We fit out heavy-lift drones for fire services. Each customer has its own site and its own load, such as a foam pod, a hose end or a drop container, and we build that load ourselves. We need a firefighting multirotor drone that lifts it, holds it steady near a fire and is soon ready to fly again.

The crew brings the drone in a van. Two people make it ready on the pad without tools, move it about by hand and refuel it there. It must stay put on the pad when parked. It works outdoors in rain, smoke and ash. A crew member standing outside the rotors must be able to cut all power to them.

We hang our loads on threads under the belly, and drill our adapter plates to suit their spacing. Our workshop's test equipment fixes the voltage of the main supply.

| Item | Target or limit |
|---|---|
| Payload | 100 kg, on four M10 threads |
| Room for the payload, drone on the ground | 550 mm wide, 500 mm high |
| Take-off mass | 450 kg at most |
| Hover with full payload | 25 minutes, in air up to 35 °C |
| Circle over the rotor tips | 6.5 m at most |
| Largest single item in the van | 1.85 x 1.85 m, 1.35 m high |
| Landing | 1.5 m/s at full mass, and fit to fly on |
| Main supply | 500 V DC nominal, within 400 to 600 V |
| Number built | 30 a year |

---

**What 450 kg asks of the rotors**

The mass limit decides most things, so I start there. At 450 kg the rotors lift 4,415 N. The tip circle is limited to 6.5 m. With 0.2 m between tips, six rotors in that circle could be 2.03 m across and sweep 19.5 m². Eight could be 1.65 m and sweep 17.2 m², with two more arms to carry. Six wins. Eight would leave more in hand after a motor failure, and until a trial shows it I claim no flight with a rotor out.

I don't use the whole circle. Propellers of 1,702 mm put the motors 1,899 mm from the centre and the tips on 5.5 m, with 197 mm between neighbours. The largest propellers would lengthen each arm outside the body by about a third, and its bending moment with it.

Each rotor lifts 736 N over 2.275 m². The induced speed is √(736 / (2 x 1.225 x 2.275)) = 11.5 m/s, or 8.5 kW ideal and about 11.7 kW at the shaft. At an estimated 1,930 rpm that is 58 N m. A direct-drive outrunner with a 153 x 52 mm stack gives 75 N m rated and 135 peak, so I need no gearbox in the ash. Two 7205 B bearings stand back to back. Lift plus 400 N of preload makes an equivalent load of 0.57 x 1,136 = 650 N against a rating of about 15 kN, some 100,000 hours of steady hover without side loads.

**Energy for 25 minutes**

Batteries alone would supply about 76 kW for 25 minutes, or 32 kWh. At 150 Wh/kg that is 210 kg. A 100 kW engine, generator, rectifier, silencer and cooling pack weigh 112 kg. With 30 kg of buffer batteries and 12.7 kg of fuel they come to 155 kg, and refuelling is quick. I build the series hybrid.

With electrical losses and a 4.5 kW cooling fan, hover asks about 88 kW of the engine. Thinner air at 35 °C raises that to 91, while the engine falls to 100 x √(288/308) = 97 kW. Gusts and climb draw on the batteries: two 244 V modules in series, 488 V.

The body is a cross in plan. The engine lies in the rear of the central bay and the batteries in the nose. A fuel tank sits in each side pod, level with the centre, so burning fuel hardly shifts the balance. A 0.4 mm stainless firewall and lid close off the engine. The cooling pack hangs behind the tail and draws clean air down from above; the tail pipe bends down beside it.

**Arms that come off by hand**

Arms folded upward would put the motors 1.76 m high, over the van's limit. So each arm plugs into a socket. A spigot seats on a shoulder, a cross pin holds it, and a knurled collar drives a slit cone ring in to take out the play. Two keys lie 120° apart for one direction of rotation and 150° for the other, so an arm can't enter the wrong socket. A blind-mate connector closes in the last part of the stroke.

I size the arm for 2,200 N, three times hover lift. Just outside the spigot the moment is 2,200 x 1.063 = 2.34 kN m. A 60 x 3.5 mm tube has a section modulus of 8,300 mm³, so it sees 282 MPa; 7075-T6 yields near 500. Each socket is bonded in a milled root block, which is also the shear web between two decks 84 mm apart. Two stays prop the socket from a post above. The speed controllers ride on the arms under the rotors, where the wash cools their fins.

**Landing on four small wheels**

The crew rolls the drone sideways on four 120 mm wheels. A pin locks each one for flight and parking. At 1.5 m/s and full mass, each wheel must absorb 450 x 1.5² / 2 / 4 = 127 J. Solid rubber tyres take most of it, and I rate each wheel at 19 kN.

The wheel stands 107 mm outside the leg's foot, and 82 mm outside its weld: 19 kN x 82 mm = 1,558 N m. The 45 x 2.5 mm aluminium skid alone would see 464 MPa and fail. A 42CrMo4 tube axle, bonded inside and running past the weld, takes 69% of the moment. The skid is left with 142 MPa and the axle with 381. The legs are mitred 50 mm square tube with heavy walls from the wheel up to the corner post. Each half of the gear is solution treated and aged after welding, to yield at 240 MPa; as welded it wouldn't do.

The wheels also stand 330 mm outside the inner posts, so a milled web joins the decks over each leg. The cage is aged after welding, to 170 MPa.

**Making thirty a year**

That number carries no expensive tooling. The cage and gear are sawn 6061 tube and laser-cut plate, welded. Sockets, spigots and motor parts are turned; blocks and brackets are milled. Walls are laser-cut 5052. Canopy and pod covers are vacuum formed, with draft on their sides. Tanks are rotationally moulded, with generous radii. Only the tyre has a press mould. I buy the propellers, motor kits, power unit, batteries and avionics.

**Wiring, stopping and assembly**

At 500 V the arms draw 153 A in hover. Each has its own 100 A fuse in a case under the upper deck, reached by a hatch in the belly. Leads run inside the arm tubes. Every lead and hose of the engine has a bend to follow its rubber mounts. Two separate 24 V circuits hold the contactors and the engine. The stop button breaks both, and so does a radio receiver, because nobody can reach the button while the rotors turn.

The cage and gear are welded, treated and painted first. Distribution case, sockets and webs go under the upper deck; lower deck and legs close them in. Walls drop over the sockets, then the engine, exhaust, firewall, tanks, batteries, avionics shelf, stays and cooling pack follow. Arms are built on the bench. Pod covers open with hand screws for refuelling.

**Check against the brief**

- Payload: met for the mounting; the lift hangs on mass and hover, below. The rails have four M10 threads, 380 x 400 mm apart. A landing at 19 kN a wheel is 169 m/s², so 4.2 kN a thread, and about 178 MPa in a rail of 7075.
- Payload room: met, 640 mm between the legs and 615 mm under the rails.
- Take-off mass: to be tested. I budget 320 kg dry, but my tally with cables is nearer 335. With payload and 12.7 kg of fuel that makes 448 kg. Full tanks would take it about 0.5 kg over, so the filler necks reach 48 mm down and trap air above the fuel. Each tank then takes 8.6 litres, and 17.2 litres x 0.74 = 12.7 kg. A 1 mm bleed hole in each neck lets that air swell in the heat, so the crew must stop when fuel stands in the neck. That leaves 2.3 kg for the changes still open. Arm tubes wide enough for the torsion below would use that up: 24% more diameter at today's 3.5 mm wall adds about 2.8 kg to the six, before larger clamps and mounts. So their wall must be thinner, and the first arm must be weighed before the rest are made.
- Hover: to be tested. 91 kW for 25 minutes at 0.335 kg/kWh needs 12.7 kg. The tanks could hold 15.5, but the necks end the fill at 12.7, and the pick-ups, 6 mm above the floor, leave about 0.4 of that. So the batteries must carry the last 50 seconds of the hover, about 1.2 of their 4.5 kWh, and only the rest of their charge remains for climb, landing and reserve; whether that covers a whole flight has to be worked out. Engine reserve at 35 °C is only 6 kW. Radiator and motor windings need a tethered hover.
- Tip circle: met, 5.5 m.
- Van: met. The body is 1.66 x 1.66 x 1.19 m; an arm with its blades turned across is 1.43 x 1.70 m.
- Tool-free preparation, refuelling and parking: met by collars, pins and hand screws, once the load is screwed to its threads. The body is too heavy for two people to lift, so it leaves the van by a ramp. Loose there, it could run someone over, so the ramp comes with a hand winch whose brake holds when the crank is let go, hooked to a sling round the skid. On a 15° ramp the pull is 348 x 9.81 x sin 15° = 0.88 kN, and the winch is rated at 2 kN.
- Moving by hand: met. Its own wheels don't steer or roll lengthways, so a pair of clip-on lever wheels comes with it, as skid helicopters use. They clip round the skids between the legs, let it do both, and stay on the ground. With fuel, 348 kg puts 1.7 kN on each. That makes 1.7 x 520 / 4 = 221 N m in the skid, or 66 MPa against 240. At 3% rolling drag the crew pushes with about 100 N.
- Landing: missed so far. I estimate 169 MPa in the end rail at 19 kN, against 170, so the cage has no reserve there. Before a drop can test it, that rail must get a deeper section with a proper margin. It has to be worked out on the whole frame, because a stiffer rail also draws more of the moment, and the stay bracket and tank breathers beneath it must move clear. The 19 kN also assumes that all four wheels touch at once; a landing on one or two first must go into the same sum.
- Supply: 488 V nominal, and the rectifier holds it under 550 V. The lower limit is 3.03 V a cell; whether peaks on low batteries stay above it is to be tested.
- Stop from outside the rotors: provided, to be tested with the radio link.
- Rain, smoke and ash: sealed bearings, glands and foam seals are in place, to be tested. Ash is missed so far: the engine's inlet has only an insect screen, so it must get an ash filter, whose pressure loss comes off the 6 kW reserve.
- Thirty a year: met by the processes chosen.

Some weak spots remain, and with the first two the drone misses the need to hold a load steady near a fire. The aluminium arm's torsional mode, about 36 Hz by estimate, lies in the running range, so rotors are balanced to G2.5 and arms have a limited life. A cracked arm would bring the drone down, so a tube that widens outside its socket must hold the mode between top speed, 45 Hz, and the blades' beat, 64 Hz in hover and 55 unloaded: about (50 / 36)² = 1.9 times the torsional stiffness. That leaves only about a tenth on either side, so the first arm, with its propeller on, must be tapped and its mode measured before it flies. A thicker wall would add some 17 kg. The tube's taper, clamps and mounts have to be worked out together, with its fatigue life at the cable slots. There is one flight controller, though with three inertial units and two supplies. A second must take over when it fails. Its place, for the damped tray is full, and the switching of the throttle leads between the two have to be worked out. The model that follows lacks the wider arm tubes, the deeper end rail, the second controller and the ash filter, and all four hold up its release. The ramp, winch and lever wheels aren't in it yet either. Each controller is set to land with a rotor out, giving up heading: with the opposite one idling, four motors need 58 x 6 / 4 = 87 N m each, within their peak; a tethered trial must prove it. The batteries have no charging socket; the generator charges them. So being soon ready to fly again isn't shown: refuelling is quick, but the time to recharge on the pad has to be worked out from the modules' charging limit.

design.py (build123d, millimetres) builds the pieces and their assembly, and ends with product, the parts list, where each made piece names the folder of its shop programs. Its other words: bodies: what moves as one, the first standing still; joins: how the copies of a body hold; joints: a tree, each at 0 in the pose drawn; cables: drawn only; order: each copy with the way it comes from, and how far; show: about six seconds of the product at work; carries: the load of its use; yearly: how many are made in a year; spec: the ratings, loads, sizes and flows of such a product; drives: what moves each axis; tools: tool points with their payload; balances: it walks, flies, swims or balances. Part 1 of 5:

FILE: design.py
"""Firefighting hexacopter: a welded cage on skids, six plug-in arms with direct-drive outrunners, and a series-hybrid supply.

The nose is at -y. Arms count anticlockwise from +x. A piece of an arm has its x along the arm, outward.
"""

import math

from build123d import *


# Rotors
SPAN, PROP_D = 5500, 1702
MOTOR_R = (SPAN - PROP_D) / 2
ARMS = range(6)
ARM_Z = 680
PARKED = (90, 155, 36, 90, 155, 26)  # bearing of each propeller

# Cage: a cross in plan, with a bay from nose to tail and a pod at each side. It is aged after welding, with no quench
BELLY, LOWER_T = 635, 3
FLOOR = BELLY + LOWER_T
UNDER_DECK, DECK_T = 722, 6
DECK, DECK_GAP = UNDER_DECK + DECK_T, UNDER_DECK - FLOOR
TOP, TOP_T = 1020, 2
ROOF = TOP + TOP_T
POD_X, POD_Y, BAY_X, BAY_Y = 605, 260, 345, 445  # centres of the posts
TUBE, TUBE_WALL, TUBE_R = 50, 2, 5
HALF = TUBE / 2
POD_END, POD_SIDE, BAY_SIDE, BAY_END = POD_X + HALF, POD_Y + HALF, BAY_X + HALF, BAY_Y + HALF
POST_L = TOP - FLOOR
RAIL_W, RAIL_H, RAIL_WALL, LIGHT_WALL, HEAVY_WALL, RAIL_R = 40, 30, 3, 2, 4, 4  # the bay rails have the light wall, the end rails the heavy one
BAY_RAIL_X = BAY_X - HALF + RAIL_W / 2  # flush with the posts, for the firewall to lie on
CROSS_RAIL_L, NOSE_RAIL_L = 2 * POD_Y - TUBE, 2 * BAY_X - TUBE
POD_RAIL_L, SHORT_RAIL_L = POD_X - BAY_X - TUBE, BAY_Y - POD_Y - TUBE
STAY_POST_W, STAY_POST_T, STAY_POST_L = 25, 30, TOP - RAIL_H - DECK
EDGE_PLAY = 0.5
DECK_PILLAR_AF, DECK_THREAD, DECK_HOLE, HATCH_D = 17, 20, 8.5, 350
PAYLOAD_W, PAYLOAD_H, PAYLOAD_L, PAYLOAD_Y, PAYLOAD_GRIP, PAYLOAD_HEAD, PAYLOAD_SLOT = 25, 20, 510, 200, 6, 15, (360, 12)

# Walls and covers
WALL_T, WALL_H = 1, ROOF - BELLY
WALL_SCREW_Z = (680, 830, 975)
PILOT_D = 3.3  # for 4.2 tapping screws
NUT_INSET, NUT_HOLE, NUT_HEAD_T = 6, 7, 1  # M5 rivet nuts, inside the rails' centre lines; the covers stop on their heads
COVER_Z, COVER_SEAL_T, COVER_HOLE = ROOF + NUT_HEAD_T, 1.5, 7  # the foam is squeezed by a third; wide holes let the plastic grow
CANOPY_SCREW_Y, CANOPY_SCREW_X, COVER_SCREW_X = 150, 200, 60
COVER_SHEET, SHELL_T, SHELL_FILLET = 2, 1.7, 6
CANOPY_ROWS = ((0, 326, 426, 30), (21, 321, 421, 28), (28, 288, 383, 30), (161, 168, 233, 25))  # inside: height, half width, half length, corner
CANOPY_FLANGE = (347, 447, 30, 1.6)  # half width, half length, corner, and the thickness that forming leaves
COVER_X = 480
COVER_ROWS = ((0, 110, 241, 20), (42, 78, 208, 15))
COVER_FLANGE = (122, 262, 20, 1.9)
ANTENNA_D, ANTENNA_H, ANTENNA_HOLE = 170, 7, 12
LOUVRE_L, LOUVRE_W, LOUVRE_PITCH, LOUVRE_ROWS, LOUVRE_Y, LOUVRE_Z = 56, 11, (60, 14), (6, 18), 358, 863  # in at the tail's right side, out at its left
STOP_Y, KEY_Y, SWITCH_Z = -370, -320, 930  # in the right side of the nose
SERVICE_Y, SERVICE_Z, SERVICE, SERVICE_HOLES = -352, 800, (56, 84, 40), (31, 57)  # the battery's disconnect, upright below the switches: its body behind the wall
SERVICE_FLANGE, SERVICE_FUSE = (76, 128), (60, 104, 50)  # the part that pulls out holds a fuse of 38 x 92
SWITCH_HOLE, SWITCH_NOTCH_W, SWITCH_NOTCH_TO = 22.3, 3.2, 12.95  # IEC 60947-5-1 panel hole

# Landing gear: each half is TIG welded with heat-treatable 4643 filler, then solution treated in a fixture, quenched and aged to T6
SKID_X, SKID_D, SKID_WALL = 675, 45, 2.5
WHEEL_D, WHEEL_W, WHEEL_Y, WHEEL_PLAY = 120, 54, 367, 1
TREAD_W, TREAD_R, RIM_D, WHEEL_BORE = 48, 9, 72, 40
TYRE_SEAT_D, TYRE_STRETCH = 62, 1
NAVE_D, NAVE_L, WHEEL_PIN_Y, WHEEL_PIN_HOLE = 52, 22, 39, 10.2  # the wheel's lock, from its middle toward the tip
SKID_Z = WHEEL_D / 2
SKID_L = 2 * (WHEEL_Y - WHEEL_W / 2 - WHEEL_PLAY)
TIP_Y, TIP_STRAIGHT, TIP_R, TIP_ANGLE, TIP_END = WHEEL_Y + WHEEL_W / 2 + NAVE_L + WHEEL_PLAY, 198, 90, 42, 68
AXLE_D, AXLE_BORE, AXLE_ENDS, AXLE_PINS = 39.7, 34, (-165, 97), (-52, 74)  # from the wheel's middle; it runs on through the leg's foot
SLANT, ANKLE_Z = 40, 163
KNEE_Z = ANKLE_Z + (SKID_X - BAY_X) / math.tan(math.radians(SLANT))
LEG_PLATE_T, LEG_PLATE_LAND, LEG_PLATE_EDGE = 6, 6, 14
LEG_WALLS = {"stub": 2, "brace": 2, "shin": 6, "foot": 6, "strut": 5}  # heavy from the wheel up to the corner post
LANDING_LOAD = 19000  # newtons on each wheel, at 1.5 m/s and full take-off mass
HIP_Z = BELLY - LEG_PLATE_T
STUB_L, FOOT_L = HIP_Z - KNEE_Z, ANKLE_Z - SKID_Z
SHIN_L = 200  # the slant's lower length, on which the strut stands; its butt weld to the brace is dressed flush
BRACE_L = (SKID_X - BAY_X) / math.sin(math.radians(SLANT)) - SHIN_L
STRUT_L = HIP_Z - ANKLE_Z - (SKID_X - POD_X) / math.tan(math.radians(SLANT)) - HALF / math.sin(math.radians(SLANT))
LEG_X = (POD_X + BAY_X) / 2
LEG_PILLARS = [(85, 14), (-177, 0)]  # from the middle of a leg; none lies close over the brace
LEG_WEB_Y, LEG_WEB_T, LEG_WEB_BOSS, LEG_WEB_BOSS_H = -38, 3, 14, 27  # it runs just inside the posts
LEG_WEB_PITCH = (POD_X - BAY_X) / 4
LEG_WEB_TAPS = [n * LEG_WEB_PITCH for n in (-4, -2, -1, 0, 1, 2)]  # the first lies beside a root block, and the others hold the leg
LEG_HOLES, LEG_PLATE_SLOT = LEG_PILLARS + [(x, LEG_WEB_Y) for x in LEG_WEB_TAPS[1:]], (130, 38)

# Arm sockets; a name that ends in _AT is a distance from the aircraft's centre
SOCKET_AT, SOCKET_L, SOCKET_D, SOCKET_STOCK_BORE = 280, 540, 74, 60
MOUTH_AT = SOCKET_AT + SOCKET_L
SEAT_AT, SEAT_D, LAND_AT, LAND_D, LAND_MOUTH = 630, 64, 580, 60.6, 62.2  # the spigot's seat, and behind it the land on which its nose seals
HOLLOW_D, HOLLOW_L = 67, 245  # as far as the connector's carrier
SEAL_SLOPE = math.tan(math.radians(20))  # of every edge that an O-ring passes
KEY_AT, KEY_D, KEY_L, KEY_ANGLES = 615, 6, 10, ((270, 30), (270, 60))  # from y toward z, for anticlockwise and for clockwise arms: neither enters the other's socket
FINE_PITCH, MOUTH_THREAD_L, RELIEF_W = 1.5, 14, 3
DRAG_X, DRAG_GROOVE_W, DRAG_GROOVE_D, DRAG_CORD = 22, 2.7, 71.2, 2  # an O-ring under the collar's skirt keeps it from shaking loose
CONE_L, CONE_SMALL, CONE_LARGE, CONE_RIM, CONE_SLIT = 8, 65.8, 69.2, 3, 2
COLLAR_D, COLLAR_THREAD_L, COLLAR_SKIRT, COLLAR_LIP, COLLAR_BORE, COLLAR_FUNNEL = 81, 12, 25, 5, 65, 4
COLLAR_L = COLLAR_SKIRT + CONE_RIM + COLLAR_LIP
PIN_AT, PIN_D, PIN_HOLE, TOGGLE_OUT, TOGGLE_L, TOGGLE_W, TOGGLE_T = 728, 10, 10.1, 8, 18, 8, 3
PIN_OUT, PIN_NECK_D, PIN_NECK_H, PIN_KNOB_D, PIN_KNOB_H = 14, 14, 6, 22, 10
BLOCK_AT, BLOCK_L, BLOCK_W, BLOCK_PITCH, BLOCK_SCREW_Y = 375, 174, 108, 75, 46
BLOCK_WINDOW, BLOCK_EYE, BLOCK_SLOT_W, EARTH_THREAD = (126, 76, 11), 62, 60, 10  # the slot lightens the lower deck under the window
DOWEL_D, DOWEL_L = 6, 12  # spring pins
CARRIER_AT, CARRIER_D, CARRIER_L, CARRIER_HOLE, CARRIER_HOLE_DEEP, CARRIER_STAGGER = 530, 59.6, 20, 5.5, 6, 3
CONNECTOR_D, CONNECTOR_HOLE, CONNECTOR_FLANGE_D, CONNECTOR_FLANGE_T, CONNECTOR_SCREW_R, CONNECTOR_THREAD = 36, 36.2, 53, 3, 23, 10.5
CONNECTOR_ANGLES = (90, 240)  # of its two screws: uneven, so that neither half goes on upside down

# Stays
STAY_D, STAY_FLAT, STAY_FLAT_L, STAY_END, STAY_HOLE, STAY_SPREAD = 16, 6, 32, 11, 8.2, 54
RING_T, RING_D, RING_PIN_Z, RING_BOSS = 24, 81, 48, 11
BRACKET_H, BRACKET_BOSS, BRACKET_EAR, BRACKET_SCREW_Z = 68, 24, 10, 23
SKEW = 30
NOSE_WALL_AT = (BAY_END + WALL_T) / math.cos(math.radians(SKEW))
NOSE_STAY_X = NOSE_WALL_AT * math.sin(math.radians(SKEW))
STAYS = {"side": dict(ring=765, wall=POD_END + WALL_T, reach=18, z=950, skew=0), "nose": dict(ring=690, wall=NOSE_WALL_AT, reach=34, z=825, skew=SKEW)}

# Arms
ARM_D, ARM_WALL = 60, 3.5
SPIGOT_D, SPIGOT_L, SPIGOT_FLOOR, GLUE_LINE = 63.92, 206, 16, 0.2  # the glue line takes up what drawn tube strays
NOSE_D, NOSE_L, NOSE_BORE, NOSE_TAPER = 60.3, 45, 48, 4
KEYWAY_W, KEYWAY_MOUTH, KEYWAY_FLARE, KEYWAY_PLAY = 6.2, 14, 7, 0.3  # the keys clock the arm 23 before it is home, and the connector closes in the last 20
PIN_SLEEVE, PIN_SLEEVE_HOLE, DRAIN_AT, DRAIN_D = (14, 10.3, 61), 14.1, 1815, 4  # outside, bore, length
SEAL_X, SEAL_GROOVE_W, SEAL_GROOVE_D, SEAL_CORD = -8, 3.4, 56.6, 2.5  # on the nose, so it touches neither cone ring nor pin holes
NOSE_AT, ARM_AT, ARM_OVER = SEAT_AT - NOSE_L, SEAT_AT + SPIGOT_FLOOR, 45
ARM_L = MOTOR_R + ARM_OVER - ARM_AT
SLOT_AT, SLOT_L, SLOT_W = (1322, 1556), 44, 22
MOUNT_IN, MOUNT_OUT, MOUNT_W, MOUNT_UP, MOUNT_DOWN, MOUNT_R = 54, ARM_OVER, 70, 36, 45, 28
CLAMP_BORE, SLIT = ARM_D + 0.2, 2  # slides over the largest drawn tube
PINCH_X, PINCH_Z, PINCH_SEAT, MOUNT_PIN_X = (-38, -4, 30), -37.5, 12, 14
LEAD_R, LEAD_HOLE = 40, 20  # way of the phases into the motor
PLATE_D, PLATE_T, PLATE_SCREWS = 124, 6, [(x, y) for x in (-11, 11) for y in (-28, 28)]
PLATE_W, PLATE_WAIST, PLATE_BAY, PLATE_TONGUE = 72, 42, 70, 28  # cut back from the air ways in the motor's base
MOTOR_Z = MOUNT_UP + PLATE_T

# Motors: heights from the underside of the base
BASE_D, BASE_T, BASE_SHOULDER_D, BASE_BOSS_D, BASE_H = 166, 6, 122, 59, 72
WELL_D, WELL_Z = 105, 23  # an air well parts the bearings from the hot stator seat
BASE_PCD, BASE_SCREW_ANGLES = 104, (60, 90, 120, 240, 270, 300)
AIR_SLOT_ARC, MOUTH_R, MOUTH_W, MOUTH_ARC, MOUTH_DEEP = 76, 62, 34, 56, 10  # two slots feed the well, from mouths in the underside that are open to the coils as well
VENT_R, VENT_D, VENT_ANGLES = 72, 14, [half + a for half in (0, 180) for a in (60, 80, 100, 120)]
STACK_Z, STACK_L, STACK_BORE, STACK_D, SLOTS, POLES = 14, 52, 116, 153, 36, 42
STATOR_SEAT_D = STACK_BORE - 0.06
BEARING_BORE, BEARING_D, BEARING_W, BEARING_LIP_D = 25, 52, 15, 46  # two 7205 B, back to back: their load centres lie 72 apart
BEARING_SEAT_D, SEAT_RELIEF_D = BEARING_D - 0.04, BEARING_D + 0.2  # R7 stays tight up to 85 C
LOWER_BEARING_Z, UPPER_BEARING_Z = 14, 54
BEARING_SPACER_L = UPPER_BEARING_Z - LOWER_BEARING_Z - BEARING_W
SHAFT_Z, SHAFT_SHOULDER_D, FLANGE_Z, FLANGE_D, CAP_Z, PILOT_PIN_D, SHAFT_TOP = 14.5, 32, 76, 68, 88, 19.96, 124
RETAINER_D, RETAINER_T, RETAINER_PCD = 32, 4, 14
BELL_D, BELL_BORE, BELL_Z, BELL_TOP, BELL_SCREW_Z, BELL_SCREWS = 170, 163, 10, 75, 70.5, 6
RIB_Z, RIB_PITCH, RIBS, RIB_GROOVE, RIB_DEPTH = 17, 6, 8, 3, 0.5
CAP_SPIGOT_Z, CAP_SPIGOT_D, CAP_BORE, CAP_EDGE_Z, PAD_D, PAD_Z = 67, 162.8, 153, 91, 84, 96
VANES, VANE_TURN, VANE_EYE, VANE_ROOT, VANE_TIP = 12, 15, 84, 3, 10  # the cap is an impeller: it draws about 0.03 m3/s up through the motor, out of 5,000 mm2 of windows
HUB_PCD, HUB_H, HUB_BORE, HUB_PLATE_T = 50, 22, 20, 5
TRAILING_EDGE = 0.8
BLADE_ROWS = ((28, 50, 20, 0, 0), (85, 66, 18, 5, 0), (170, 96, 14, 22, 3), (280, 114, 12, 22, 8), (390, 109, 10, 19.5, 13), (500, 96, 8, 15.5, 14), (600, 84, 6.5, 13, 13),
              (700, 68, 5, 11, 12), (775, 53, 4, 10, 11), (820, 38, 3, 9.5, 6), (PROP_D / 2, 16, 2, 9, -8))  # radius, chord, thickness, pitch angle, rise

# Speed controllers
ESC_AT, ESC_L, ESC_W, ESC_H, ESC_R, ESC_WALL, ESC_END, ESC_ROOF = 1435, 125, 62, 60, 4, 2.5, 6, 4
FIN_H, FIN_T, FIN_GAP, FINS, FIN_NOTCH_X, FIN_NOTCH_W = 9, 2, 8, 7, 21, 10
ESC_SCREW_X, ESC_SCREW_Y, ESC_BOSS_R, ESC_CORNER_R = 58, 26.5, 6.5, 5.2
ESC_PORT_Z, ESC_PORT_Y, ESC_PORT_RISE, ESC_GLAND = 26, 16, 12, (12, 14, 18, 6.6)  # four glands in each end: thread, across flats, height, bore
ESC_WAYS = [(ESC_PORT_Y, ESC_PORT_Z), (-ESC_PORT_Y, ESC_PORT_Z), (0, ESC_PORT_Z + ESC_PORT_RISE), (0, ESC_PORT_Z - ESC_PORT_RISE)]
LEADS_IN = {"plus": (4.2, 0, 6.5), "minus": (-4.2, 0, 6.5), "earth": (0, 6.3, 3.5), "signals": (0, -6.3, 4)}  # in the order of the glands: across and up in the bundle, diameter
LEADS_OUT = {"u": (3.7, -2.2, 6), "v": (-3.7, -2.2, 6), "w": (0, 4.3, 6), "sensor": (0, -7.3, 3)}
MOTOR_EARTH, GROMMET_HOLE, GROMMET_BORE = (6.3, 3.7, 3.5), 22, 17
ESC_CLAMP_X, ESC_CLAMP_T, ESC_CLAMP_D, ESC_CLAMP_TOP, ESC_CLAMP_W, ESC_FOOT_Y = 67, 14, 68, 52, 66, 28
CLAMP_SCREW_Z, CLAMP_SCREW_SEAT, CLAMP_SCREW_HEAD, CLAMP_THREAD = 35.5, 10, 7.5, 12
ESC_BASE_L, ESC_BASE_T = 148, 3
GASKET_T, GASKET_SEAT, GASKET_W = 1, 0.8, 3  # the case stops on its corners, with the gasket squeezed by a fifth
ESC_CASE_Z = ESC_CLAMP_TOP + ESC_BASE_T
BOARD_T, STANDOFF_L, STANDOFF_D, STANDOFF_THREAD = 1.6, 8, 4.2, 4
ESC_BOARD, ESC_BOARD_HOLES = (100, 50), [(x, y) for x in (-45, 45) for y in (-20, 20)]
ESC_PORTS, HEADER_DEEP, HEADER_H = {"bus": (-40, 0), "stage": (0, 18.5), "sensor": (40, 0)}, 3, 4.3  # latching side-entry headers, JST GH
STAGE_L, STAGE_W, STAGE_H, STAGE_SCREW_Y, STAGE_THREAD, LINK_L, LINK_W, LINK_H = 76, 46, 13, 15, 9, 42, 48, 31
TERMINAL_X, TERMINAL_D, TERMINAL_THREAD = 31, 12, 11  # the module's screw terminals face the open side of the case

# Engine bay
ENGINE_Y, ENGINE_W, ENGINE_DOWN = -40, 250, 120
BUFFER_D, BUFFER_H, BUFFER_X, BUFFER_STUD, BEAM_Y = 40, 30, 185, 23, (ENGINE_Y + 35, ENGINE_Y + 245)
BEAM_L, BEAM_W, BEAM_H, ENGINE_FOOT_X = 2 * BUFFER_X + BUFFER_D, 40, 12, 80
ENGINE_Z = DECK + BUFFER_H + BEAM_H + ENGINE_DOWN
ADAPTER_D, ADAPTER_L, ADAPTER_FLOOR, ADAPTER_ROOM, ADAPTER_BORE, ADAPTER_PCD, GENERATOR_PCD, GENERATOR_L = 230, 36, 10, 194, 100, 140, 212, 86
SILENCER_X, SILENCER_Y, SILENCER_D, SILENCER_L, SILENCER_END = -207, ENGINE_Y + 10, 120, 290, 335
PORT_Y, PORT_SCREW_Z = (ENGINE_Y + 110, ENGINE_Y + 210), 72
PIPE_D, PIPE_WALL, PIPE_Y, PIPE_HOLE, BAND_W = 60, 1.5, 285, 90, 40  # the hole leaves 11 all round for the engine to rock
PIPE_STRAIGHT, PIPE_R, PIPE_ANGLE, PIPE_END = 275, 180, 45, 90  # bent down, so that the radiator never breathes exhaust
LAGGING_D, LAGGING_Y, LAGGING_L = 68, 307, 250
AIR_BOX_STUB, AIR_INLET, DUCT_D, DUCT_STUB, INLET_FLANGE, INLET_SCREW_R = (165, 180, 72), (180, 950), 70, 20, 100, 43  # the engine breathes through the tail wall
BAY_FAN, BAY_FAN_T, BAY_FAN_PITCH = 119, 38, 104.8
STRAP_T, STRAP_R, STRAP_W, STRAP_FOOT, STRAP_SCREW, CHANNEL = 3, 5, 25, 26, 17, 3  # the straps lie in channels
FOOT_T, EARTH_POINT = 3, (215, 110)
RECTIFIER_X, RECTIFIER_Y, RECTIFIER, RECTIFIER_FEET, RECTIFIER_FOOT_X = 268, -30, (80, 210, 200), 16, 32
OUTLET_X, OUTLET_Z, OUTLET_BOSS = 13, 132, 11  # the rectifier's two sockets, on its front
ELBOW_D, ELBOW_H, ELBOW_AXIS, ELBOW_L, STUB_D, STUB_H = 24, 34, 22, 45, 16, 15  # single-pole plugs of the 35 mm2 leads, and their sockets
OUTLET_Y = RECTIFIER_Y - RECTIFIER[1] / 2 - OUTLET_BOSS - ELBOW_AXIS
PUMP, PUMP_FOOT, PUMP_X, PUMP_Y, PUMP_H, COOLANT_PUMP_AT, COOLANT_PUMP_H = 60, 42, 262, 175, 150, (-275, -5), 70
FIREWALL_Y, FIREWALL_T, FIREWALL_R, FIREWALL_H, FIREWALL_SCREW_Z = -185, 0.4, 1, ROOF - DECK, (790, 975)
FIREWALL_PORT_X, PORT_Z, FUEL_PORT_Y = 130, 975, 160
WEB_H, WEB_FLANGE, WEB_SCREW_Z = 272, 20, 70  # the screws from its middle
LEDGE_Y, ENGINE_LID_END, ENGINE_LID_T, ENGINE_LID_R, ENGINE_LID_LIP, ENGINE_LID_CORNER, LEDGE_SCREW_X, LID_CLEAT_Y = 409, 424, FIREWALL_T, 1, 16, 16, (-280, 0, 280), (-140, 0, 140)
CLEAT, CLEAT_T, CLEAT_L, CLEAT_SCREW_X, CLEAT_HOLE = 20, 2, 360, (-160, 0, 160), 12
TANK_X, TANK, TANK_R, TANK_WALL, TANK_HOLE, TANK_STRAP_X = 477, (200, 275, 220), 20, 3.5, 50, 55  # 21 litres in the two, of which the fillers let in 17
BED_FREE, BED_T = 20, 15  # the straps squeeze the foam beds by a quarter
FLUTE_Y, FLUTE_R, FLUTE_DEPTH = (-70, 0, 70), 40, 4
BREATHERS, BREATHER_HOLE, BREATHER_D = [(s * 592, s * 100) for s in (1, -1)], 12, 8
POD_DRAIN, DRAIN_TUBE_D, DRAIN_TUBE_WALL, DRAIN_TUBE_HOLE, SPOUT_Z = (565, 165), 12, 1, 13, BELLY - 15  # drains and breathers end in the open, below the belly

# Cooling pack: it lies level in the open air behind the tail, cooler on top and fan below, and blows down
TAIL = BAY_END + WALL_T
CORE_W, CORE_L, CORE_EDGE, FRONT_TANK, REAR_TANK, RADIATOR_T, COOLER_T = 500, 370, 4, 30, 16, 80, 18
RADIATOR_X, RADIATOR_Z, RADIATOR_GAP, RADIATOR_POST_X = 95, 846, 34, -135
RADIATOR_Y = TAIL + RADIATOR_GAP + FRONT_TANK + CORE_L / 2
RADIATOR_BOLT_Z, RADIATOR_THREAD, PACK_THREAD, PACK_SCREW_X, PACK_SCREW_Y = (880, 970), 18, 15, 200, 193
HOSE_D, COLD_HOSE_D, STUB_Y, STUB_PLAY = 32, 12, 445, 4  # the cores' stubs reach in through the tail wall
HOT_STUBS, COLD_STUBS = [(x, RADIATOR_Z + RADIATOR_T / 2) for x in (140, 50)], [(x, RADIATOR_Z + RADIATOR_T + COOLER_T / 2) for x in (240, -90)]
FAN_D, FAN_T, SHROUD_T, FAN_LEAD = 400, 60, 40, (200, 780)

# Nose bay
BATTERY_X, BATTERY_Y, BATTERY, BATTERY_STRAP_X = 175, -307, (240, 170, 195), 65
POLE_Y, POLE_Z = 40, 157  # a module's two sockets
CONTACTOR_X, CONTACTOR_Y, CONTACTOR_H, MAIN_HOLE_Y = 24, -335, 56, -268
PRECHARGE_Y = -405
SHELF_Z, SHELF_T, SHELF_Y, SHELF = 950, 4, -302, (636, 224)
SHELF_TOP = SHELF_Z + SHELF_T
PILLAR_X, PILLAR_Y, PILLAR_AF, PILLAR_L = 308, ((STOP_Y + KEY_Y) / 2, -204), 16, SHELF_Z - DECK
MID_PILLAR_X, MID_PILLAR_Y = 76, 104  # round the tray; on eight pillars the shelf's lowest mode is near 80 Hz, above the blades' 64
RISER_Y, RISER = -208, (84, 22)  # trimmed slots in shelf and deck for the cables
CONVERTER_X, CONVERTER, CONVERTER_FOOT = 250, (84, 140, 40), 78
HUB_X, HUB_BOARD, HUB_BOARD_T, HUB_WINDOW, HUB_BOARD_HOLES = -130, (144, 196), 2, (116, 168), [(x, y) for x in (-67, 67) for y in (-93, 93)]
HUB_PORTS = {**{f"arm {k + 1}": (62, 62 - 22 * k) for k in ARMS}, "supply 2": (-62, 82), "backup": (-62, 68), "master 2": (-46, 75), "supply 1": (-62, 48), "master 1": (-46, 48),
             "stop 2": (-46, 28), "remote 2": (-62, 28), "engine": (-58, 4), "stop 1": (-46, -20), "remote 1": (-62, -20), "coil 1": (-62, -50), "coil 2": (-62, -72),
             "receiver": (-24, -88), "precharge": (0, -88), "flight 2": (36, -88), "payload": (-28, 88), "battery": (-8, 88), "radar": (12, 88), "flight 1": (40, 88)}
RECEIVER_Y, RECEIVER_FOOT = -380, 44
TRAY_Y, TRAY, TRAY_T, DAMPER, DAMPER_STUD, DAMPERS = -285, (104, 120), 2, 15, 10, [(x, y) for x in (-44, 44) for y in (-50, 50)]
TRAY_TOP = SHELF_TOP + DAMPER + TRAY_T
ECU_AT, BACKUP_AT, MODULE_FOOT = (130, -250), (130, -355), 60
RADAR, RADAR_Y, RADAR_SCREW_X, AERIAL_D, AERIAL_Y = (100, 70, 18), -340, 66, 70, -425
PAYLOAD_SOCKET_AT, PAYLOAD_SOCKET_THREAD, PAYLOAD_SOCKET_HOLE, PAYLOAD_SOCKET_BACK = (70, -270), 16, 16.2, 12
PANEL_FLANGE_T, PANEL_NOSE_L, PANEL_NUT_T = 2, 10, 4

# Distribution case. It hangs under the upper deck, with its lid over the belly's hatch: its z points down, and its angles are seen from below
CASE_D, CASE_H, CASE_WALL, CASE_FLOOR, CASE_SCREW_X, CASE_SCREW_Y = 310, 72, 4, 4, 103, 79
LIMITER_D, LIMITER_HEAD_D, LIMITER_HEAD_T = 9, 14, 1
INSERT_D, INSERT_L, INSERT_HEAD_D, INSERT_HEAD_T = 8, 13, 14, 3  # the fuse's tag is clamped on the brass head, never on plastic
LID_T, LID_SEAL_T, LID_Z, LID_SCREW_R, LID_BOSS_D = 3, 2, CASE_H + 1.4, 161, 14  # the foam ring is squeezed by 30%
BUS_T, PLUS_Z, PLUS_D, PLUS_SCREW_R, MINUS_Z, MINUS_R, MINUS_W = 8, 40, 104, 24, 17, 95, 20
PLUS_TOP, MINUS_TOP = PLUS_Z + BUS_T, MINUS_Z + BUS_T
FUSE_IN, FUSE_OUT, FUSE_TAG_T = 42, 118, 2
FUSE_ANGLES, FEED_ANGLES, MINUS_TURN, GLAND_R = [-60 * k for k in ARMS], (90, 30), 15, 158  # the feeds come from the battery and from the rectifier
LUGS = {5: (8.5, 1.7, 20, 4.8, 3.1, 7), 6: (11, 2, 26, 6.8, 4.8, 9), 8: (16, 2.4, 39, 10.6, 8.2, 15)}  # by screw: palm's width and thickness, length, barrel's outside, bore and length
GLANDS = {6: (16, 19, 23, 10, 22, 5), 8: (20, 25, 27, 13, 26, 6)}  # by the lug's screw: thread, across flats, height, bore, and the lock nut's flats and thickness
GLAND_WALL = 3

PITCH = {3: 0.5, 4: 0.7, 5: 0.8, 6: 1, 8: 1.25, 10: 1.5}
CLEAR = {3: 3.4, 4: 4.5, 5: 5.5, 6: 6.6, 8: 9, 10: 11}
SUNK_HEAD = 2.24  # ISO 10642, times the thread
UP, DOWN = (Align.CENTER, Align.CENTER, Align.MIN), (Align.CENTER, Align.CENTER, Align.MAX)
X, Y, Z = Vector(1, 0, 0), Vector(0, 1, 0), Vector(0, 0, 1)
SIDES = (1, -1)
ABOUT_X = Plane.YX  # a half section in radius and x


def polar(r, angle):
    return r * math.cos(math.radians(angle)), r * math.sin(math.radians(angle))


def ring_of(r, angles):
    return [polar(r, a) for a in angles]


def evenly(count, first=0):
    return [first + 360 * k / count for k in range(count)]


def spoke(angle):
    """A way square to an arm's axis, from y toward z."""
    return Vector(0, *polar(1, angle))


def four(x, y):
    return [(x, y), (-x, y), (-x, -y), (x, -y)]


def facing(at, way):
    """A place whose z points along way."""
    return Plane(at, z_dir=way).location


def bore(d, depth):
    """A flat-bottomed hole, down from each current place."""
    Cylinder(d / 2, depth, align=DOWN, mode=Mode.SUBTRACT)


def drill_depth(d, depth):
    return depth + 3 * PITCH[d]


def tapped(d, depth):
    """A blind thread, down from each current place, and its core hole."""
    bore(d, depth)
    bore(d - PITCH[d], drill_depth(d, depth))


def half_section(points, plane=Plane.XZ):
    with BuildSketch(plane) as section:
        Polygon(*points, align=None)
    return section.sketch


def strip(path, thickness, radius, plane):
    """The section of a bent sheet, about the corner points of its middle line."""
    with BuildSketch(plane) as section:
        with BuildLine():
            FilletPolyline(*path, radius=radius + thickness / 2)
        trace(line_width=thickness)
    return section.sketch


def box_tube(w, h, wall, r, plane=Plane.XY):
    with BuildSketch(plane) as section:
        RectangleRounded(w, h, r)
        if wall < r:
            RectangleRounded(w - 2 * wall, h - 2 * wall, r - wall, mode=Mode.SUBTRACT)
        else:
            Rectangle(w - 2 * wall, h - 2 * wall, mode=Mode.SUBTRACT)
    return section.sketch


def round_the_cross(quarter):
    """A whole outline from its corners in the first quadrant."""
    half = quarter + [(-x, y) for x, y in reversed(quarter)]
    return half + [(-x, -y) for x, y in half]


def cross(inset):
    return round_the_cross([(POD_END - inset, POD_SIDE - inset), (BAY_SIDE - inset, POD_SIDE - inset), (BAY_SIDE - inset, BAY_END - inset)])


# Fixing points in plan
BLOCK_TAPS = [(n * BLOCK_PITCH, s * BLOCK_SCREW_Y) for n in (-1, 0, 1) for s in SIDES]
BLOCK_SCREWS = [tuple(Vector(BLOCK_AT + x, y).rotate(Axis.Z, 60 * k))[:2] for k in ARMS for x, y in BLOCK_TAPS]
PAYLOAD_X, PAYLOAD_BOLT_Y = BLOCK_SCREWS[len(BLOCK_TAPS) + 1]
PAYLOAD_BOLTS = four(PAYLOAD_X, PAYLOAD_BOLT_Y)
PLAIN_BOLTS = [p for p in BLOCK_SCREWS if abs(abs(p[0]) - PAYLOAD_X) > 1]
LEG_BOLTS, PILLAR_BOLTS, WEB_BOLTS = ([p for x, y in holes for p in four(LEG_X + x, POD_Y + y)] for holes in (LEG_HOLES, LEG_PILLARS, [(x, LEG_WEB_Y) for x in LEG_WEB_TAPS]))
INNER_WEB_BOLTS = [p for p in WEB_BOLTS if p not in LEG_BOLTS]
BUFFERS = [(s * BUFFER_X, y) for y in BEAM_Y for s in SIDES]
PILLARS = [(s * PILLAR_X, y) for s in SIDES for y in PILLAR_Y] + [(x, SHELF_Y + y) for x, y in four(MID_PILLAR_X, MID_PILLAR_Y)]
CABLE_WAYS = [(0, RISER_Y), (0, MAIN_HOLE_Y), (RECTIFIER_X, OUTLET_Y)]
TANK_STRAPS = [(s * TANK_X + t * TANK_STRAP_X, 0) for s in SIDES for t in SIDES]
BATTERY_STRAPS = [(s * BATTERY_X + t * BATTERY_STRAP_X, BATTERY_Y) for s in SIDES for t in SIDES]
TANK_SCREWS = [(x, y + s * (TANK[1] / 2 + STRAP_SCREW)) for x, y in TANK_STRAPS for s in SIDES]
BATTERY_SCREWS = [(x, y + s * (BATTERY[1] / 2 + STRAP_SCREW)) for x, y in BATTERY_STRAPS for s in SIDES]
CLEAT_SCREWS = [(x, FIREWALL_Y + FIREWALL_T + CLEAT_HOLE) for x in CLEAT_SCREW_X]
RECTIFIER_FOOT_Y, CONTACTOR_FOOT, PRECHARGE_FOOT = RECTIFIER[1] / 2 + 11, 33, 42
UNIT_SCREWS = [*[(RECTIFIER_X + x, RECTIFIER_Y + y) for x, y in four(RECTIFIER_FOOT_X, RECTIFIER_FOOT_Y)], *[(x, y + s * PUMP_FOOT) for x, y in ((PUMP_X, PUMP_Y), COOLANT_PUMP_AT) for s in SIDES],
               *[(x, CONTACTOR_Y + y) for x, y in four(CONTACTOR_X, CONTACTOR_FOOT)], *[(s * PRECHARGE_FOOT, PRECHARGE_Y) for s in SIDES]]
CASE_SCREWS, RADAR_SCREWS = four(CASE_SCREW_X, CASE_SCREW_Y), [(s * RADAR_SCREW_X, RADAR_Y) for s in SIDES]
DECK_TAPS = TANK_SCREWS + BATTERY_SCREWS + CLEAT_SCREWS + UNIT_SCREWS + CASE_SCREWS
SHELF_TAPS = [*[(x, SHELF_Y + y) for x, y in four(CONVERTER_X, CONVERTER_FOOT)], *[(s * RECEIVER_FOOT, RECEIVER_Y) for s in SIDES],
              *[(x + s * MODULE_FOOT, y) for x, y in (ECU_AT, BACKUP_AT) for s in SIDES]]
DAMPER_TAPS = [(x, TRAY_Y + y) for x, y in DAMPERS]
HUB_POSTS = [(HUB_X + x, SHELF_Y + y) for x, y in HUB_BOARD_HOLES]
CANOPY_SCREWS = four(BAY_X - NUT_INSET, CANOPY_SCREW_Y) + four(CANOPY_SCREW_X, BAY_Y - NUT_INSET)
COVER_SCREWS = [p for s in SIDES for p in four(LEG_X + s * COVER_SCREW_X, POD_Y - NUT_INSET)]
COVER_HOLES = [(x - COVER_X, y) for x, y in COVER_SCREWS if x > 0]
HUB_BOLTS, CAP_SCREWS = ring_of(HUB_PCD / 2, evenly(6)), ring_of(HUB_PCD / 2, evenly(3, 30))
BASE_SCREWS, RETAINER_SCREWS = ring_of(BASE_PCD / 2, BASE_SCREW_ANGLES), ring_of(RETAINER_PCD / 2, evenly(3))
PACK_SCREWS = four(PACK_SCREW_X, PACK_SCREW_Y)  # of the fan from below, and of the cooler from above
RADIATOR_BOLTS = [(x, z) for x in (RADIATOR_POST_X, NOSE_STAY_X) for z in RADIATOR_BOLT_Z]
INLET_SCREWS, BAY_FAN_SCREWS, SERVICE_SCREWS = ring_of(INLET_SCREW_R, evenly(4, 45)), four(BAY_FAN_PITCH / 2, BAY_FAN_PITCH / 2), four(*SERVICE_HOLES)
POD_DRAINS, STAGE_SCREWS = four(*POD_DRAIN), four(FIN_NOTCH_X, STAGE_SCREW_Y)
LEDGE_SCREWS = [(x, (LEDGE_Y + ENGINE_LID_END) / 2) for x in LEDGE_SCREW_X]
PLUS_TAPS = {6: ring_of(FUSE_IN, FUSE_ANGLES), 8: ring_of(FUSE_IN, FEED_ANGLES)}
MINUS_TAPS = {d: ring_of(MINUS_R, [a + MINUS_TURN for a in angles]) for d, angles in ((6, FUSE_ANGLES), (8, FEED_ANGLES))}
PLUS_SCREWS, MINUS_SCREWS, LID_SCREWS = ring_of(PLUS_SCREW_R, evenly(3, 30)), ring_of(MINUS_R, evenly(6, 30)), ring_of(LID_SCREW_R, evenly(6, 45))
# Where the leads land, plus first, by the lug's screw: angle, radius and height in the case
TERMINALS = {d: [(a, r, z) for a in angles] + [(a + MINUS_TURN, MINUS_R, MINUS_TOP) for a in angles]
             for d, angles, r, z in ((6, FUSE_ANGLES, FUSE_OUT, PLUS_TOP + FUSE_TAG_T), (8, FEED_ANGLES, FUSE_IN, PLUS_TOP))}
GLAND_PLACES = {d: [facing(Vector(polar(GLAND_R, a)) + Z * (z + LUGS[d][3] / 2), polar(1, a)) for a, r, z in places] for d, places in TERMINALS.items()}


# ---------------------------------------------------------------- Cage


def make_lower_deck():
    with BuildPart() as deck:
        with BuildSketch():
            Polygon(*cross(EDGE_PLAY), align=None)
            fillet(vertices(), TUBE_R)
            for d, places in ((HATCH_D, [(0, 0)]), (DECK_HOLE, BLOCK_SCREWS + WEB_BOLTS), (CLEAR[8], PILLAR_BOLTS), (NUT_HOLE, RADAR_SCREWS), (BREATHER_HOLE, BREATHERS), (ANTENNA_HOLE, [(0, AERIAL_Y)]),
                              (PAYLOAD_SOCKET_HOLE, [PAYLOAD_SOCKET_AT]), (DRAIN_TUBE_HOLE, POD_DRAINS)):
                with Locations(*places):
                    Circle(d / 2, mode=Mode.SUBTRACT)
            with Locations((0, RADAR_Y)):
                RectangleRounded(RADAR[0] + 2, RADAR[1] + 2, 11, mode=Mode.SUBTRACT)
            with Locations(*four(355, 125)):  # the engine bay's air leaves here, far from the drains; nothing draws air in through the belly
                with GridLocations(30, 0, 5, 1):
                    SlotOverall(110, 16, rotation=90, mode=Mode.SUBTRACT)
            with Locations((0, 330)):
                with GridLocations(26, 0, 6, 1):
                    SlotOverall(200, 16, rotation=90, mode=Mode.SUBTRACT)
            with PolarLocations(BLOCK_AT, len(ARMS)):
                SlotOverall(BLOCK_WINDOW[0], BLOCK_SLOT_W, mode=Mode.SUBTRACT)
        extrude(amount=LOWER_T)
    return deck.part


AIR_WAYS = ([(70, 170), (75, 260), (145, 410), (-145, 410), (-75, 260), (-70, 170)], [(-305, 70), (-165, 70), (-165, 165), (-220, 165), (-235, 195), (-305, 195)],
            [(-305, -160), (-165, -160), (-165, -70), (-305, -70)])


def make_upper_deck():
    edge, gap, ease = EDGE_PLAY, HALF, 8
    quarter = [(POD_END - edge, POD_Y - gap), (POD_X - gap, POD_Y - gap), (POD_X - gap, POD_SIDE - edge),
               (BAY_X + gap + ease, POD_SIDE - edge), (BAY_X + gap, POD_SIDE - ease), (BAY_X + gap, POD_Y - gap), (BAY_X - gap, POD_Y - gap),
               (BAY_X - gap, POD_Y + gap), (BAY_SIDE - ease, POD_Y + gap), (BAY_SIDE - edge, POD_Y + gap + ease),
               (BAY_SIDE - edge, BAY_Y - gap), (BAY_X - gap, BAY_Y - gap), (BAY_X - gap, BAY_END - edge)]
    with BuildPart() as deck:
        with BuildSketch():
            Polygon(*round_the_cross(quarter), align=None)  # notched round the posts
            for d, places in ((DECK_HOLE, BLOCK_SCREWS + WEB_BOLTS), (CLEAR[8], PILLAR_BOLTS + BUFFERS), (CLEAR[6], PILLARS), (6, DECK_TAPS), (5, [EARTH_POINT]), (BREATHER_HOLE, BREATHERS),
                              (DRAIN_TUBE_D + GLUE_LINE, POD_DRAINS)):
                with Locations(*places):
                    Circle(d / 2, mode=Mode.SUBTRACT)
            with BuildSketch(mode=Mode.PRIVATE) as air_ways:  # out of the engine bay, in the wedges between the arms
                for corners in AIR_WAYS:
                    Polygon(*corners, align=None)
                fillet(air_ways.vertices(), 15)
            add(air_ways.sketch, mode=Mode.SUBTRACT)
            with Locations(*CABLE_WAYS):
                SlotOverall(*RISER, mode=Mode.SUBTRACT)
        extrude(amount=DECK_T)
    return deck.part


def make_top_plate():
    with BuildPart() as plate:
        with BuildSketch():
            Polygon(*cross(EDGE_PLAY), align=None)
            fillet(vertices(), TUBE_R)
            with Locations((0, LEDGE_Y)):  # the firewall just passes; the engine's lid lies on the ledge behind
                RectangleRounded(2 * (BAY_X - HALF + EDGE_PLAY), LEDGE_Y + BAY_Y - RAIL_W / 2, 10, align=(Align.CENTER, Align.MAX), mode=Mode.SUBTRACT)
            with Locations((LEG_X, 0), (-LEG_X, 0)):
                RectangleRounded(POD_X - BAY_X - RAIL_W, 2 * POD_Y - RAIL_W, 10, mode=Mode.SUBTRACT)
            for d, places in ((NUT_HOLE, CANOPY_SCREWS + COVER_SCREWS), (PILOT_D, LEDGE_SCREWS)):
                with Locations(*places):
                    Circle(d / 2, mode=Mode.SUBTRACT)
        extrude(amount=TOP_T)
    return plate.part


CORNER_POST_HOLES = [(way * HALF + Z * (z - FLOOR), way) for way in (X, Y) for z in WALL_SCREW_Z]
FIREWALL_POST_HOLES = [(-X * HALF + Z * (z - FLOOR), -X) for z in FIREWALL_SCREW_Z]
INNER_POST_HOLES = [(-X * HALF + Z * (DECK + WEB_H / 2 + s * WEB_SCREW_Z - FLOOR), -X) for s in SIDES]


def post(holes):
    with BuildPart() as tube:
        extrude(box_tube(TUBE, TUBE, TUBE_WALL, TUBE_R), POST_L)
        for at, way in holes:
            with Locations(facing(at, way)):
                bore(PILOT_D, 2 * TUBE_WALL)
    return tube.part


def make_corner_post():
    return post(CORNER_POST_HOLES)


def make_inner_post():
    return post(INNER_POST_HOLES)


def make_firewall_post():
    return post(FIREWALL_POST_HOLES)


def nut_holes(x, inset):
    return [(Vector(s * x, -inset, RAIL_H / 2), Z, NUT_HOLE) for s in SIDES]


NOSE_RAIL_HOLES, POD_RAIL_HOLES = nut_holes(CANOPY_SCREW_X, NUT_INSET), nut_holes(COVER_SCREW_X, NUT_INSET)
BAY_RAIL_HOLES = nut_holes(CANOPY_SCREW_Y, BAY_RAIL_X - BAY_X + NUT_INSET) + [(Vector(x, -RAIL_W / 2, ROOF - CLEAT_HOLE - TOP + RAIL_H / 2), -Y, PILOT_D) for x in LID_CLEAT_Y]


def rail(length, wall, holes=()):
    with BuildPart() as tube:
        extrude(box_tube(RAIL_W, RAIL_H, wall, RAIL_R, Plane.YZ), length / 2, both=True)
        for at, way, d in holes:
            with Locations(facing(at, way)):
                bore(d, 2 * wall)
    return tube.part

def make_bay_rail():
    return rail(CROSS_RAIL_L, LIGHT_WALL, BAY_RAIL_HOLES)


def make_nose_rail():
    return rail(NOSE_RAIL_L, RAIL_WALL, NOSE_RAIL_HOLES)


def make_pod_rail():
    return rail(POD_RAIL_L, RAIL_WALL, POD_RAIL_HOLES)


def make_end_rail():
    return rail(CROSS_RAIL_L, HEAVY_WALL)


def make_short_rail():  # of the posts' tube, for nose and tail hang from these
    with BuildPart() as tube:
        extrude(box_tube(TUBE, TUBE, TUBE_WALL, TUBE_R, Plane.YZ), SHORT_RAIL_L / 2, both=True)
    return tube.part


def stay_post_holes(kind):
    return [(STAY_POST_T / 2, 0, STAYS[kind]["z"] - DECK + s * BRACKET_SCREW_Z) for s in SIDES]


RADIATOR_HOLES = [(STAY_POST_T / 2, 0, z - DECK) for z in RADIATOR_BOLT_Z]


def solid_post(taps=(), holes=()):
    with BuildPart() as bar:
        Box(STAY_POST_T, STAY_POST_W, STAY_POST_L, align=UP)
        for d, places in ((8, taps), (CLEAR[8], holes)):
            for at in places:
                with Locations(facing(at, X)):
                    bore(d, STAY_POST_T)
    return bar.part


def make_side_stay_post():
    return solid_post(stay_post_holes("side"))


def make_nose_stay_post():
    return solid_post(stay_post_holes("nose"))


def make_tail_stay_post():  # the right one also carries the radiator
    return solid_post(stay_post_holes("nose"), RADIATOR_HOLES)


def make_radiator_post():
    return solid_post(holes=RADIATOR_HOLES)


def make_drain_tube():  # flush with a pod's floor
    return sleeve(DRAIN_TUBE_D, DRAIN_TUBE_D - 2 * DRAIN_TUBE_WALL, DECK - SPOUT_Z)


def pillar_of(across, length, d, depth):
    with BuildPart() as bar:
        with BuildSketch():
            RegularPolygon(across / 2, 6, major_radius=False)
        extrude(amount=length)
        with Locations(facing((0, 0, 0), -Z), (0, 0, length)):
            tapped(d, depth)
    return bar.part


def make_deck_pillar():  # the legs screw into these
    return pillar_of(DECK_PILLAR_AF, DECK_GAP, 8, DECK_THREAD)


LEG_WEB_SEATS = [(Vector(x, s * DECK_GAP / 2), s * Y) for x in LEG_WEB_TAPS for s in SIDES]


def make_leg_web():  # the shear web between the decks over a leg; it lies flat here, with x from the leg's middle
    first, last = LEG_WEB_TAPS[0], LEG_WEB_TAPS[-1]
    with BuildPart() as web:
        with Locations(((first + last) / 2, 0)):
            Box(last - first + LEG_WEB_BOSS, DECK_GAP, LEG_WEB_T)
        with Locations(*[facing(at, way) for at, way in LEG_WEB_SEATS]):
            Box(LEG_WEB_BOSS, LEG_WEB_BOSS, LEG_WEB_BOSS_H, align=DOWN)
            tapped(8, DECK_THREAD)
    return web.part


def make_payload_rail():  # two M10 payload points
    with BuildPart() as bar:
        Box(PAYLOAD_W, PAYLOAD_L, PAYLOAD_H, align=DOWN)
        with Locations(*[facing((0, s * PAYLOAD_BOLT_Y, -PAYLOAD_H), -Z) for s in SIDES]):
            bore(CLEAR[8], PAYLOAD_H)
            bore(PAYLOAD_HEAD, PAYLOAD_H - PAYLOAD_GRIP)
        with Locations(*[(0, s * PAYLOAD_Y) for s in SIDES]):
            bore(10, PAYLOAD_H)
        with BuildSketch():
            SlotOverall(*PAYLOAD_SLOT, rotation=90)
        extrude(amount=-PAYLOAD_H, mode=Mode.SUBTRACT)
    return bar.part


# ---------------------------------------------------------------- Walls and covers

WALL_PATH = [(s * x, y) for s in (-1, 1) for x, y in [(POD_END - TUBE_R, POD_SIDE + WALL_T / 2), (BAY_SIDE + WALL_T / 2, POD_SIDE + WALL_T / 2),
                                                      (BAY_SIDE + WALL_T / 2, BAY_END + WALL_T / 2)][::-s]]
WALL_SCREWS = [(Vector(s * x, y, z), way) for s in SIDES for z in WALL_SCREW_Z
               for x, y, way in ((POD_X, POD_SIDE + WALL_T, Y), (BAY_SIDE + WALL_T, BAY_Y, s * X), (BAY_X, BAY_END + WALL_T, Y))]


def socket_notch(width, top):
    """Open below, so that the wall drops over the socket."""
    SlotOverall(2 * (top - BELLY), width, rotation=90)


def bay_wall(tail):
    with BuildPart() as wall:
        extrude(strip(WALL_PATH, WALL_T, TUBE_R, Plane.XY), WALL_H, dir=Z)
        with Locations(*[facing(at - Z * BELLY, way) for at, way in WALL_SCREWS]):
            bore(CLEAR[5], WALL_T)
        with BuildSketch(Plane.XZ.offset(-BAY_END)):
            with Locations((NOSE_STAY_X, 0), (-NOSE_STAY_X, 0)):
                socket_notch(92, ARM_Z + 41)
                with Locations(*[(0, STAYS["nose"]["z"] - BELLY + s * BRACKET_SCREW_Z) for s in SIDES]):
                    Circle(CLEAR[8] / 2)
            if tail:  # ways for exhaust, engine air, coolant and the fan's lead
                inlet_screws = [(AIR_INLET[0] + x, AIR_INLET[1] + z) for x, z in INLET_SCREWS]
                for d, places in ((PIPE_HOLE, [(SILENCER_X, ENGINE_Z)]), (DUCT_D + 1, [AIR_INLET]), (CLEAR[4], inlet_screws), (CLEAR[8], RADIATOR_BOLTS),
                                  (HOSE_D + STUB_PLAY, HOT_STUBS), (COLD_HOSE_D + STUB_PLAY, COLD_STUBS), (BREATHER_HOLE, [FAN_LEAD])):
                    with Locations(*[(x, z - BELLY) for x, z in places]):
                        Circle(d / 2)
        extrude(amount=2 * WALL_T, both=True, mode=Mode.SUBTRACT)
        if tail:  # louvres, with the bay's fan behind the right ones
            for s, rows in zip(SIDES, LOUVRE_ROWS):
                with BuildSketch(Plane.YZ):
                    with Locations((LOUVRE_Y, LOUVRE_Z - BELLY)):
                        with GridLocations(*LOUVRE_PITCH, 2, rows):
                            Rectangle(LOUVRE_L, LOUVRE_W)
                        if s > 0:
                            with Locations(*BAY_FAN_SCREWS):
                                Circle(CLEAR[4] / 2)
                extrude(amount=s * POD_X, mode=Mode.SUBTRACT)
        else:
            with BuildSketch(Plane.YZ):
                with Locations(*[(-y, SWITCH_Z - BELLY) for y in (STOP_Y, KEY_Y)]):
                    Circle(SWITCH_HOLE / 2)
                    Rectangle(SWITCH_NOTCH_W, SWITCH_NOTCH_TO, align=(Align.CENTER, Align.MIN))
                with Locations((-SERVICE_Y, SERVICE_Z - BELLY)):
                    RectangleRounded(SERVICE[0] + 1, SERVICE[1] + 1, 3)
                    with Locations(*SERVICE_SCREWS):
                        Circle(CLEAR[5] / 2)
            extrude(amount=-POD_X, mode=Mode.SUBTRACT)
    return wall.part


def make_nose_wall():
    return bay_wall(tail=False)


def make_tail_wall():
    return bay_wall(tail=True)


def make_pod_wall():
    with BuildPart() as wall:
        with BuildSketch():
            Rectangle(2 * (POD_SIDE - TUBE_R), WALL_H, align=(Align.CENTER, Align.MIN))
            with Locations(*[(s * POD_Y, z - BELLY) for s in SIDES for z in WALL_SCREW_Z]):
                Circle(CLEAR[5] / 2, mode=Mode.SUBTRACT)
            with Locations(*[(0, STAYS["side"]["z"] - BELLY + s * BRACKET_SCREW_Z) for s in SIDES]):
                Circle(CLEAR[8] / 2, mode=Mode.SUBTRACT)
        extrude(amount=WALL_T)
        with BuildSketch():
            socket_notch(78, ARM_Z + 39)
        extrude(amount=WALL_T, mode=Mode.SUBTRACT)
    return wall.part


def dome(rows, grow=0, foot=0):
    """The faceted body inside a formed cover, or with grow its outside, which starts on a flange as thick as foot."""
    def moved(k, i):
        """How far the corner of row k moves out and up in the section across axis i."""
        slopes = [math.atan2(a[i] - b[i], b[0] - a[0]) for a, b in zip(rows, rows[1:])] + [math.pi / 2]
        if k == 0:
            return (grow - foot * math.sin(slopes[0])) / math.cos(slopes[0]), foot
        below, above = slopes[k - 1], slopes[k]
        reach = grow / math.cos((above - below) / 2)
        return polar(reach, math.degrees(above + below) / 2)

    with BuildPart() as body:
        for k, (z, half_w, half_l, corner) in enumerate(rows):
            with BuildSketch(Plane.XY.offset(z + moved(k, 1)[1])):
                RectangleRounded(2 * (half_w + moved(k, 1)[0]), 2 * (half_l + moved(k, 2)[0]), corner + grow)
        loft(ruled=True)
        level = [e for e in body.edges() if e.bounding_box().size.Z < 0.01 and e.center().Z > grow + 1]
        fillet(level, SHELL_FILLET + grow)
    return body.part


def formed_cover(rows, flange, holes):
    outside, inside, thickest = dome(rows, SHELL_T, flange[3]), dome(rows), max(SHELL_T, flange[3])
    with BuildPart() as cover:
        with BuildSketch():
            RectangleRounded(2 * flange[0], 2 * flange[1], flange[2])
        extrude(amount=flange[3])
        add(outside)
        add(inside, mode=Mode.SUBTRACT)
        for x, y, z, d in holes:
            with Locations((x, y, z + thickest)):
                bore(d, thickest)
    return cover.part


CANOPY_HOLES = [(x, y, 0, COVER_HOLE) for x, y in CANOPY_SCREWS] + [(0, 0, CANOPY_ROWS[-1][0], ANTENNA_HOLE)]
POD_COVER_HOLES = [(x, y, 0, COVER_HOLE) for x, y in COVER_HOLES]


def make_canopy():
    return formed_cover(CANOPY_ROWS, CANOPY_FLANGE, CANOPY_HOLES)


def make_pod_cover():
    return formed_cover(COVER_ROWS, COVER_FLANGE, POD_COVER_HOLES)


def cover_seal(rows, flange, screws):
    with BuildPart() as seal:
        with BuildSketch():
            RectangleRounded(2 * flange[0], 2 * flange[1], flange[2])
            RectangleRounded(2 * rows[0][1], 2 * rows[0][2], rows[0][3], mode=Mode.SUBTRACT)
            with Locations(*screws):
                Circle(RIVET_NUT_HEAD / 2, mode=Mode.SUBTRACT)
        extrude(amount=COVER_SEAL_T)
    return seal.part


def make_canopy_seal():
    return cover_seal(CANOPY_ROWS, CANOPY_FLANGE, CANOPY_SCREWS)


def make_pod_seal():
    return cover_seal(COVER_ROWS, COVER_FLANGE, COVER_HOLES)


# ---------------------------------------------------------------- Landing gear

LEG_CUTS = {"stub": (STUB_L, SLANT / 2, 0), "brace": (BRACE_L, 0, -SLANT / 2), "shin": (SHIN_L, -SLANT / 2, 0),
            "foot": (FOOT_L, 0, SLANT / 2), "strut": (STRUT_L, SLANT - 90, 0)}  # length, mitres


def leg_tube(kind):
    length, start, end = LEG_CUTS[kind]
    with BuildPart() as tube:
        extrude(box_tube(TUBE, TUBE, LEG_WALLS[kind], TUBE_R, Plane.XY.offset(-TUBE)), length + 2 * TUBE)
        for z, mitre, keep in ((0, start, Keep.TOP), (length, end, Keep.BOTTOM)):
            split(bisect_by=Plane((0, 0, z), z_dir=(-math.tan(math.radians(mitre)), 0, 1)), keep=keep)
    return tube.part


def make_leg_stub():
    return leg_tube("stub")


def make_leg_brace():
    return leg_tube("brace")


def make_leg_shin():
    return leg_tube("shin")


def make_leg_strut():
    return leg_tube("strut")


def make_leg_foot():
    tube = leg_tube("foot")
    with BuildPart() as foot:
        add(tube)
        Cylinder(SKID_D / 2, TUBE, rotation=(90, 0, 0), mode=Mode.SUBTRACT)  # coped to the skid
    return foot.part


def make_leg_plate():
    land, (left, low) = HALF + LEG_PLATE_LAND, (min(values) - LEG_PLATE_EDGE for values in zip(*LEG_HOLES))
    with BuildPart() as plate:
        with BuildSketch():
            with Locations((left, low)):
                RectangleRounded(POD_X - LEG_X + land - left, land - low, 8, align=Align.MIN)
            with Locations(*LEG_HOLES):
                Circle(CLEAR[8] / 2, mode=Mode.SUBTRACT)
            with Locations((POD_X - LEG_X, 0), (BAY_X - LEG_X, 0)):  # vents for the welded tubes
                Circle(5, mode=Mode.SUBTRACT)
            SlotOverall(*LEG_PLATE_SLOT, mode=Mode.SUBTRACT)
        extrude(amount=LEG_PLATE_T)
    return plate.part


def make_skid():
    with BuildPart() as skid:
        with BuildSketch(Plane.XZ):
            Circle(SKID_D / 2)
            Circle(SKID_D / 2 - SKID_WALL, mode=Mode.SUBTRACT)
        extrude(amount=SKID_L / 2, both=True)
        with Locations(*[facing((SKID_D / 2, s * (WHEEL_Y + AXLE_PINS[0]), 0), X) for s in SIDES]):
            bore(DOWEL_D, SKID_D)
    return skid.part


TIP_PIN_Y = WHEEL_Y + AXLE_PINS[1] - TIP_Y
TIP_WAY = Vector(0, *polar(1, TIP_ANGLE))
TIP_BEND_END = Vector(0, TIP_STRAIGHT + TIP_R * TIP_WAY.Z, TIP_R * (1 - TIP_WAY.Y))


def make_skid_tip():
    with BuildPart() as tip:
        with BuildLine() as path:
            Line((0, 0, 0), Y * TIP_STRAIGHT)
            TangentArc(Y * TIP_STRAIGHT, TIP_BEND_END, tangent=Y)
            Line(TIP_BEND_END, TIP_BEND_END + TIP_WAY * TIP_END)
        with BuildSketch(Plane.XZ):
            Circle(SKID_D / 2)
            Circle(SKID_D / 2 - SKID_WALL, mode=Mode.SUBTRACT)
        sweep(path=path.line)
        with Locations(facing((SKID_D / 2, TIP_PIN_Y, 0), X)):
            bore(DOWEL_D, SKID_D)
    return tip.part


def make_axle():  # quenched and tempered steel tube; carries wheel and tip; bonded in with toughened epoxy, it takes the bending off the foot's weld
    with BuildPart() as axle:
        with Locations(Z * AXLE_ENDS[0]):
            Cylinder(AXLE_D / 2, AXLE_ENDS[1] - AXLE_ENDS[0], align=UP)
        chamfer(axle.edges().filter_by(GeomType.CIRCLE), 1)
        Hole(AXLE_BORE / 2)
        for d, places in ((DOWEL_D, AXLE_PINS), (WHEEL_PIN_HOLE, [WHEEL_PIN_Y])):
            with Locations(*[facing((AXLE_D / 2, 0, z), X) for z in places]):
                bore(d, AXLE_D)
    return axle.part
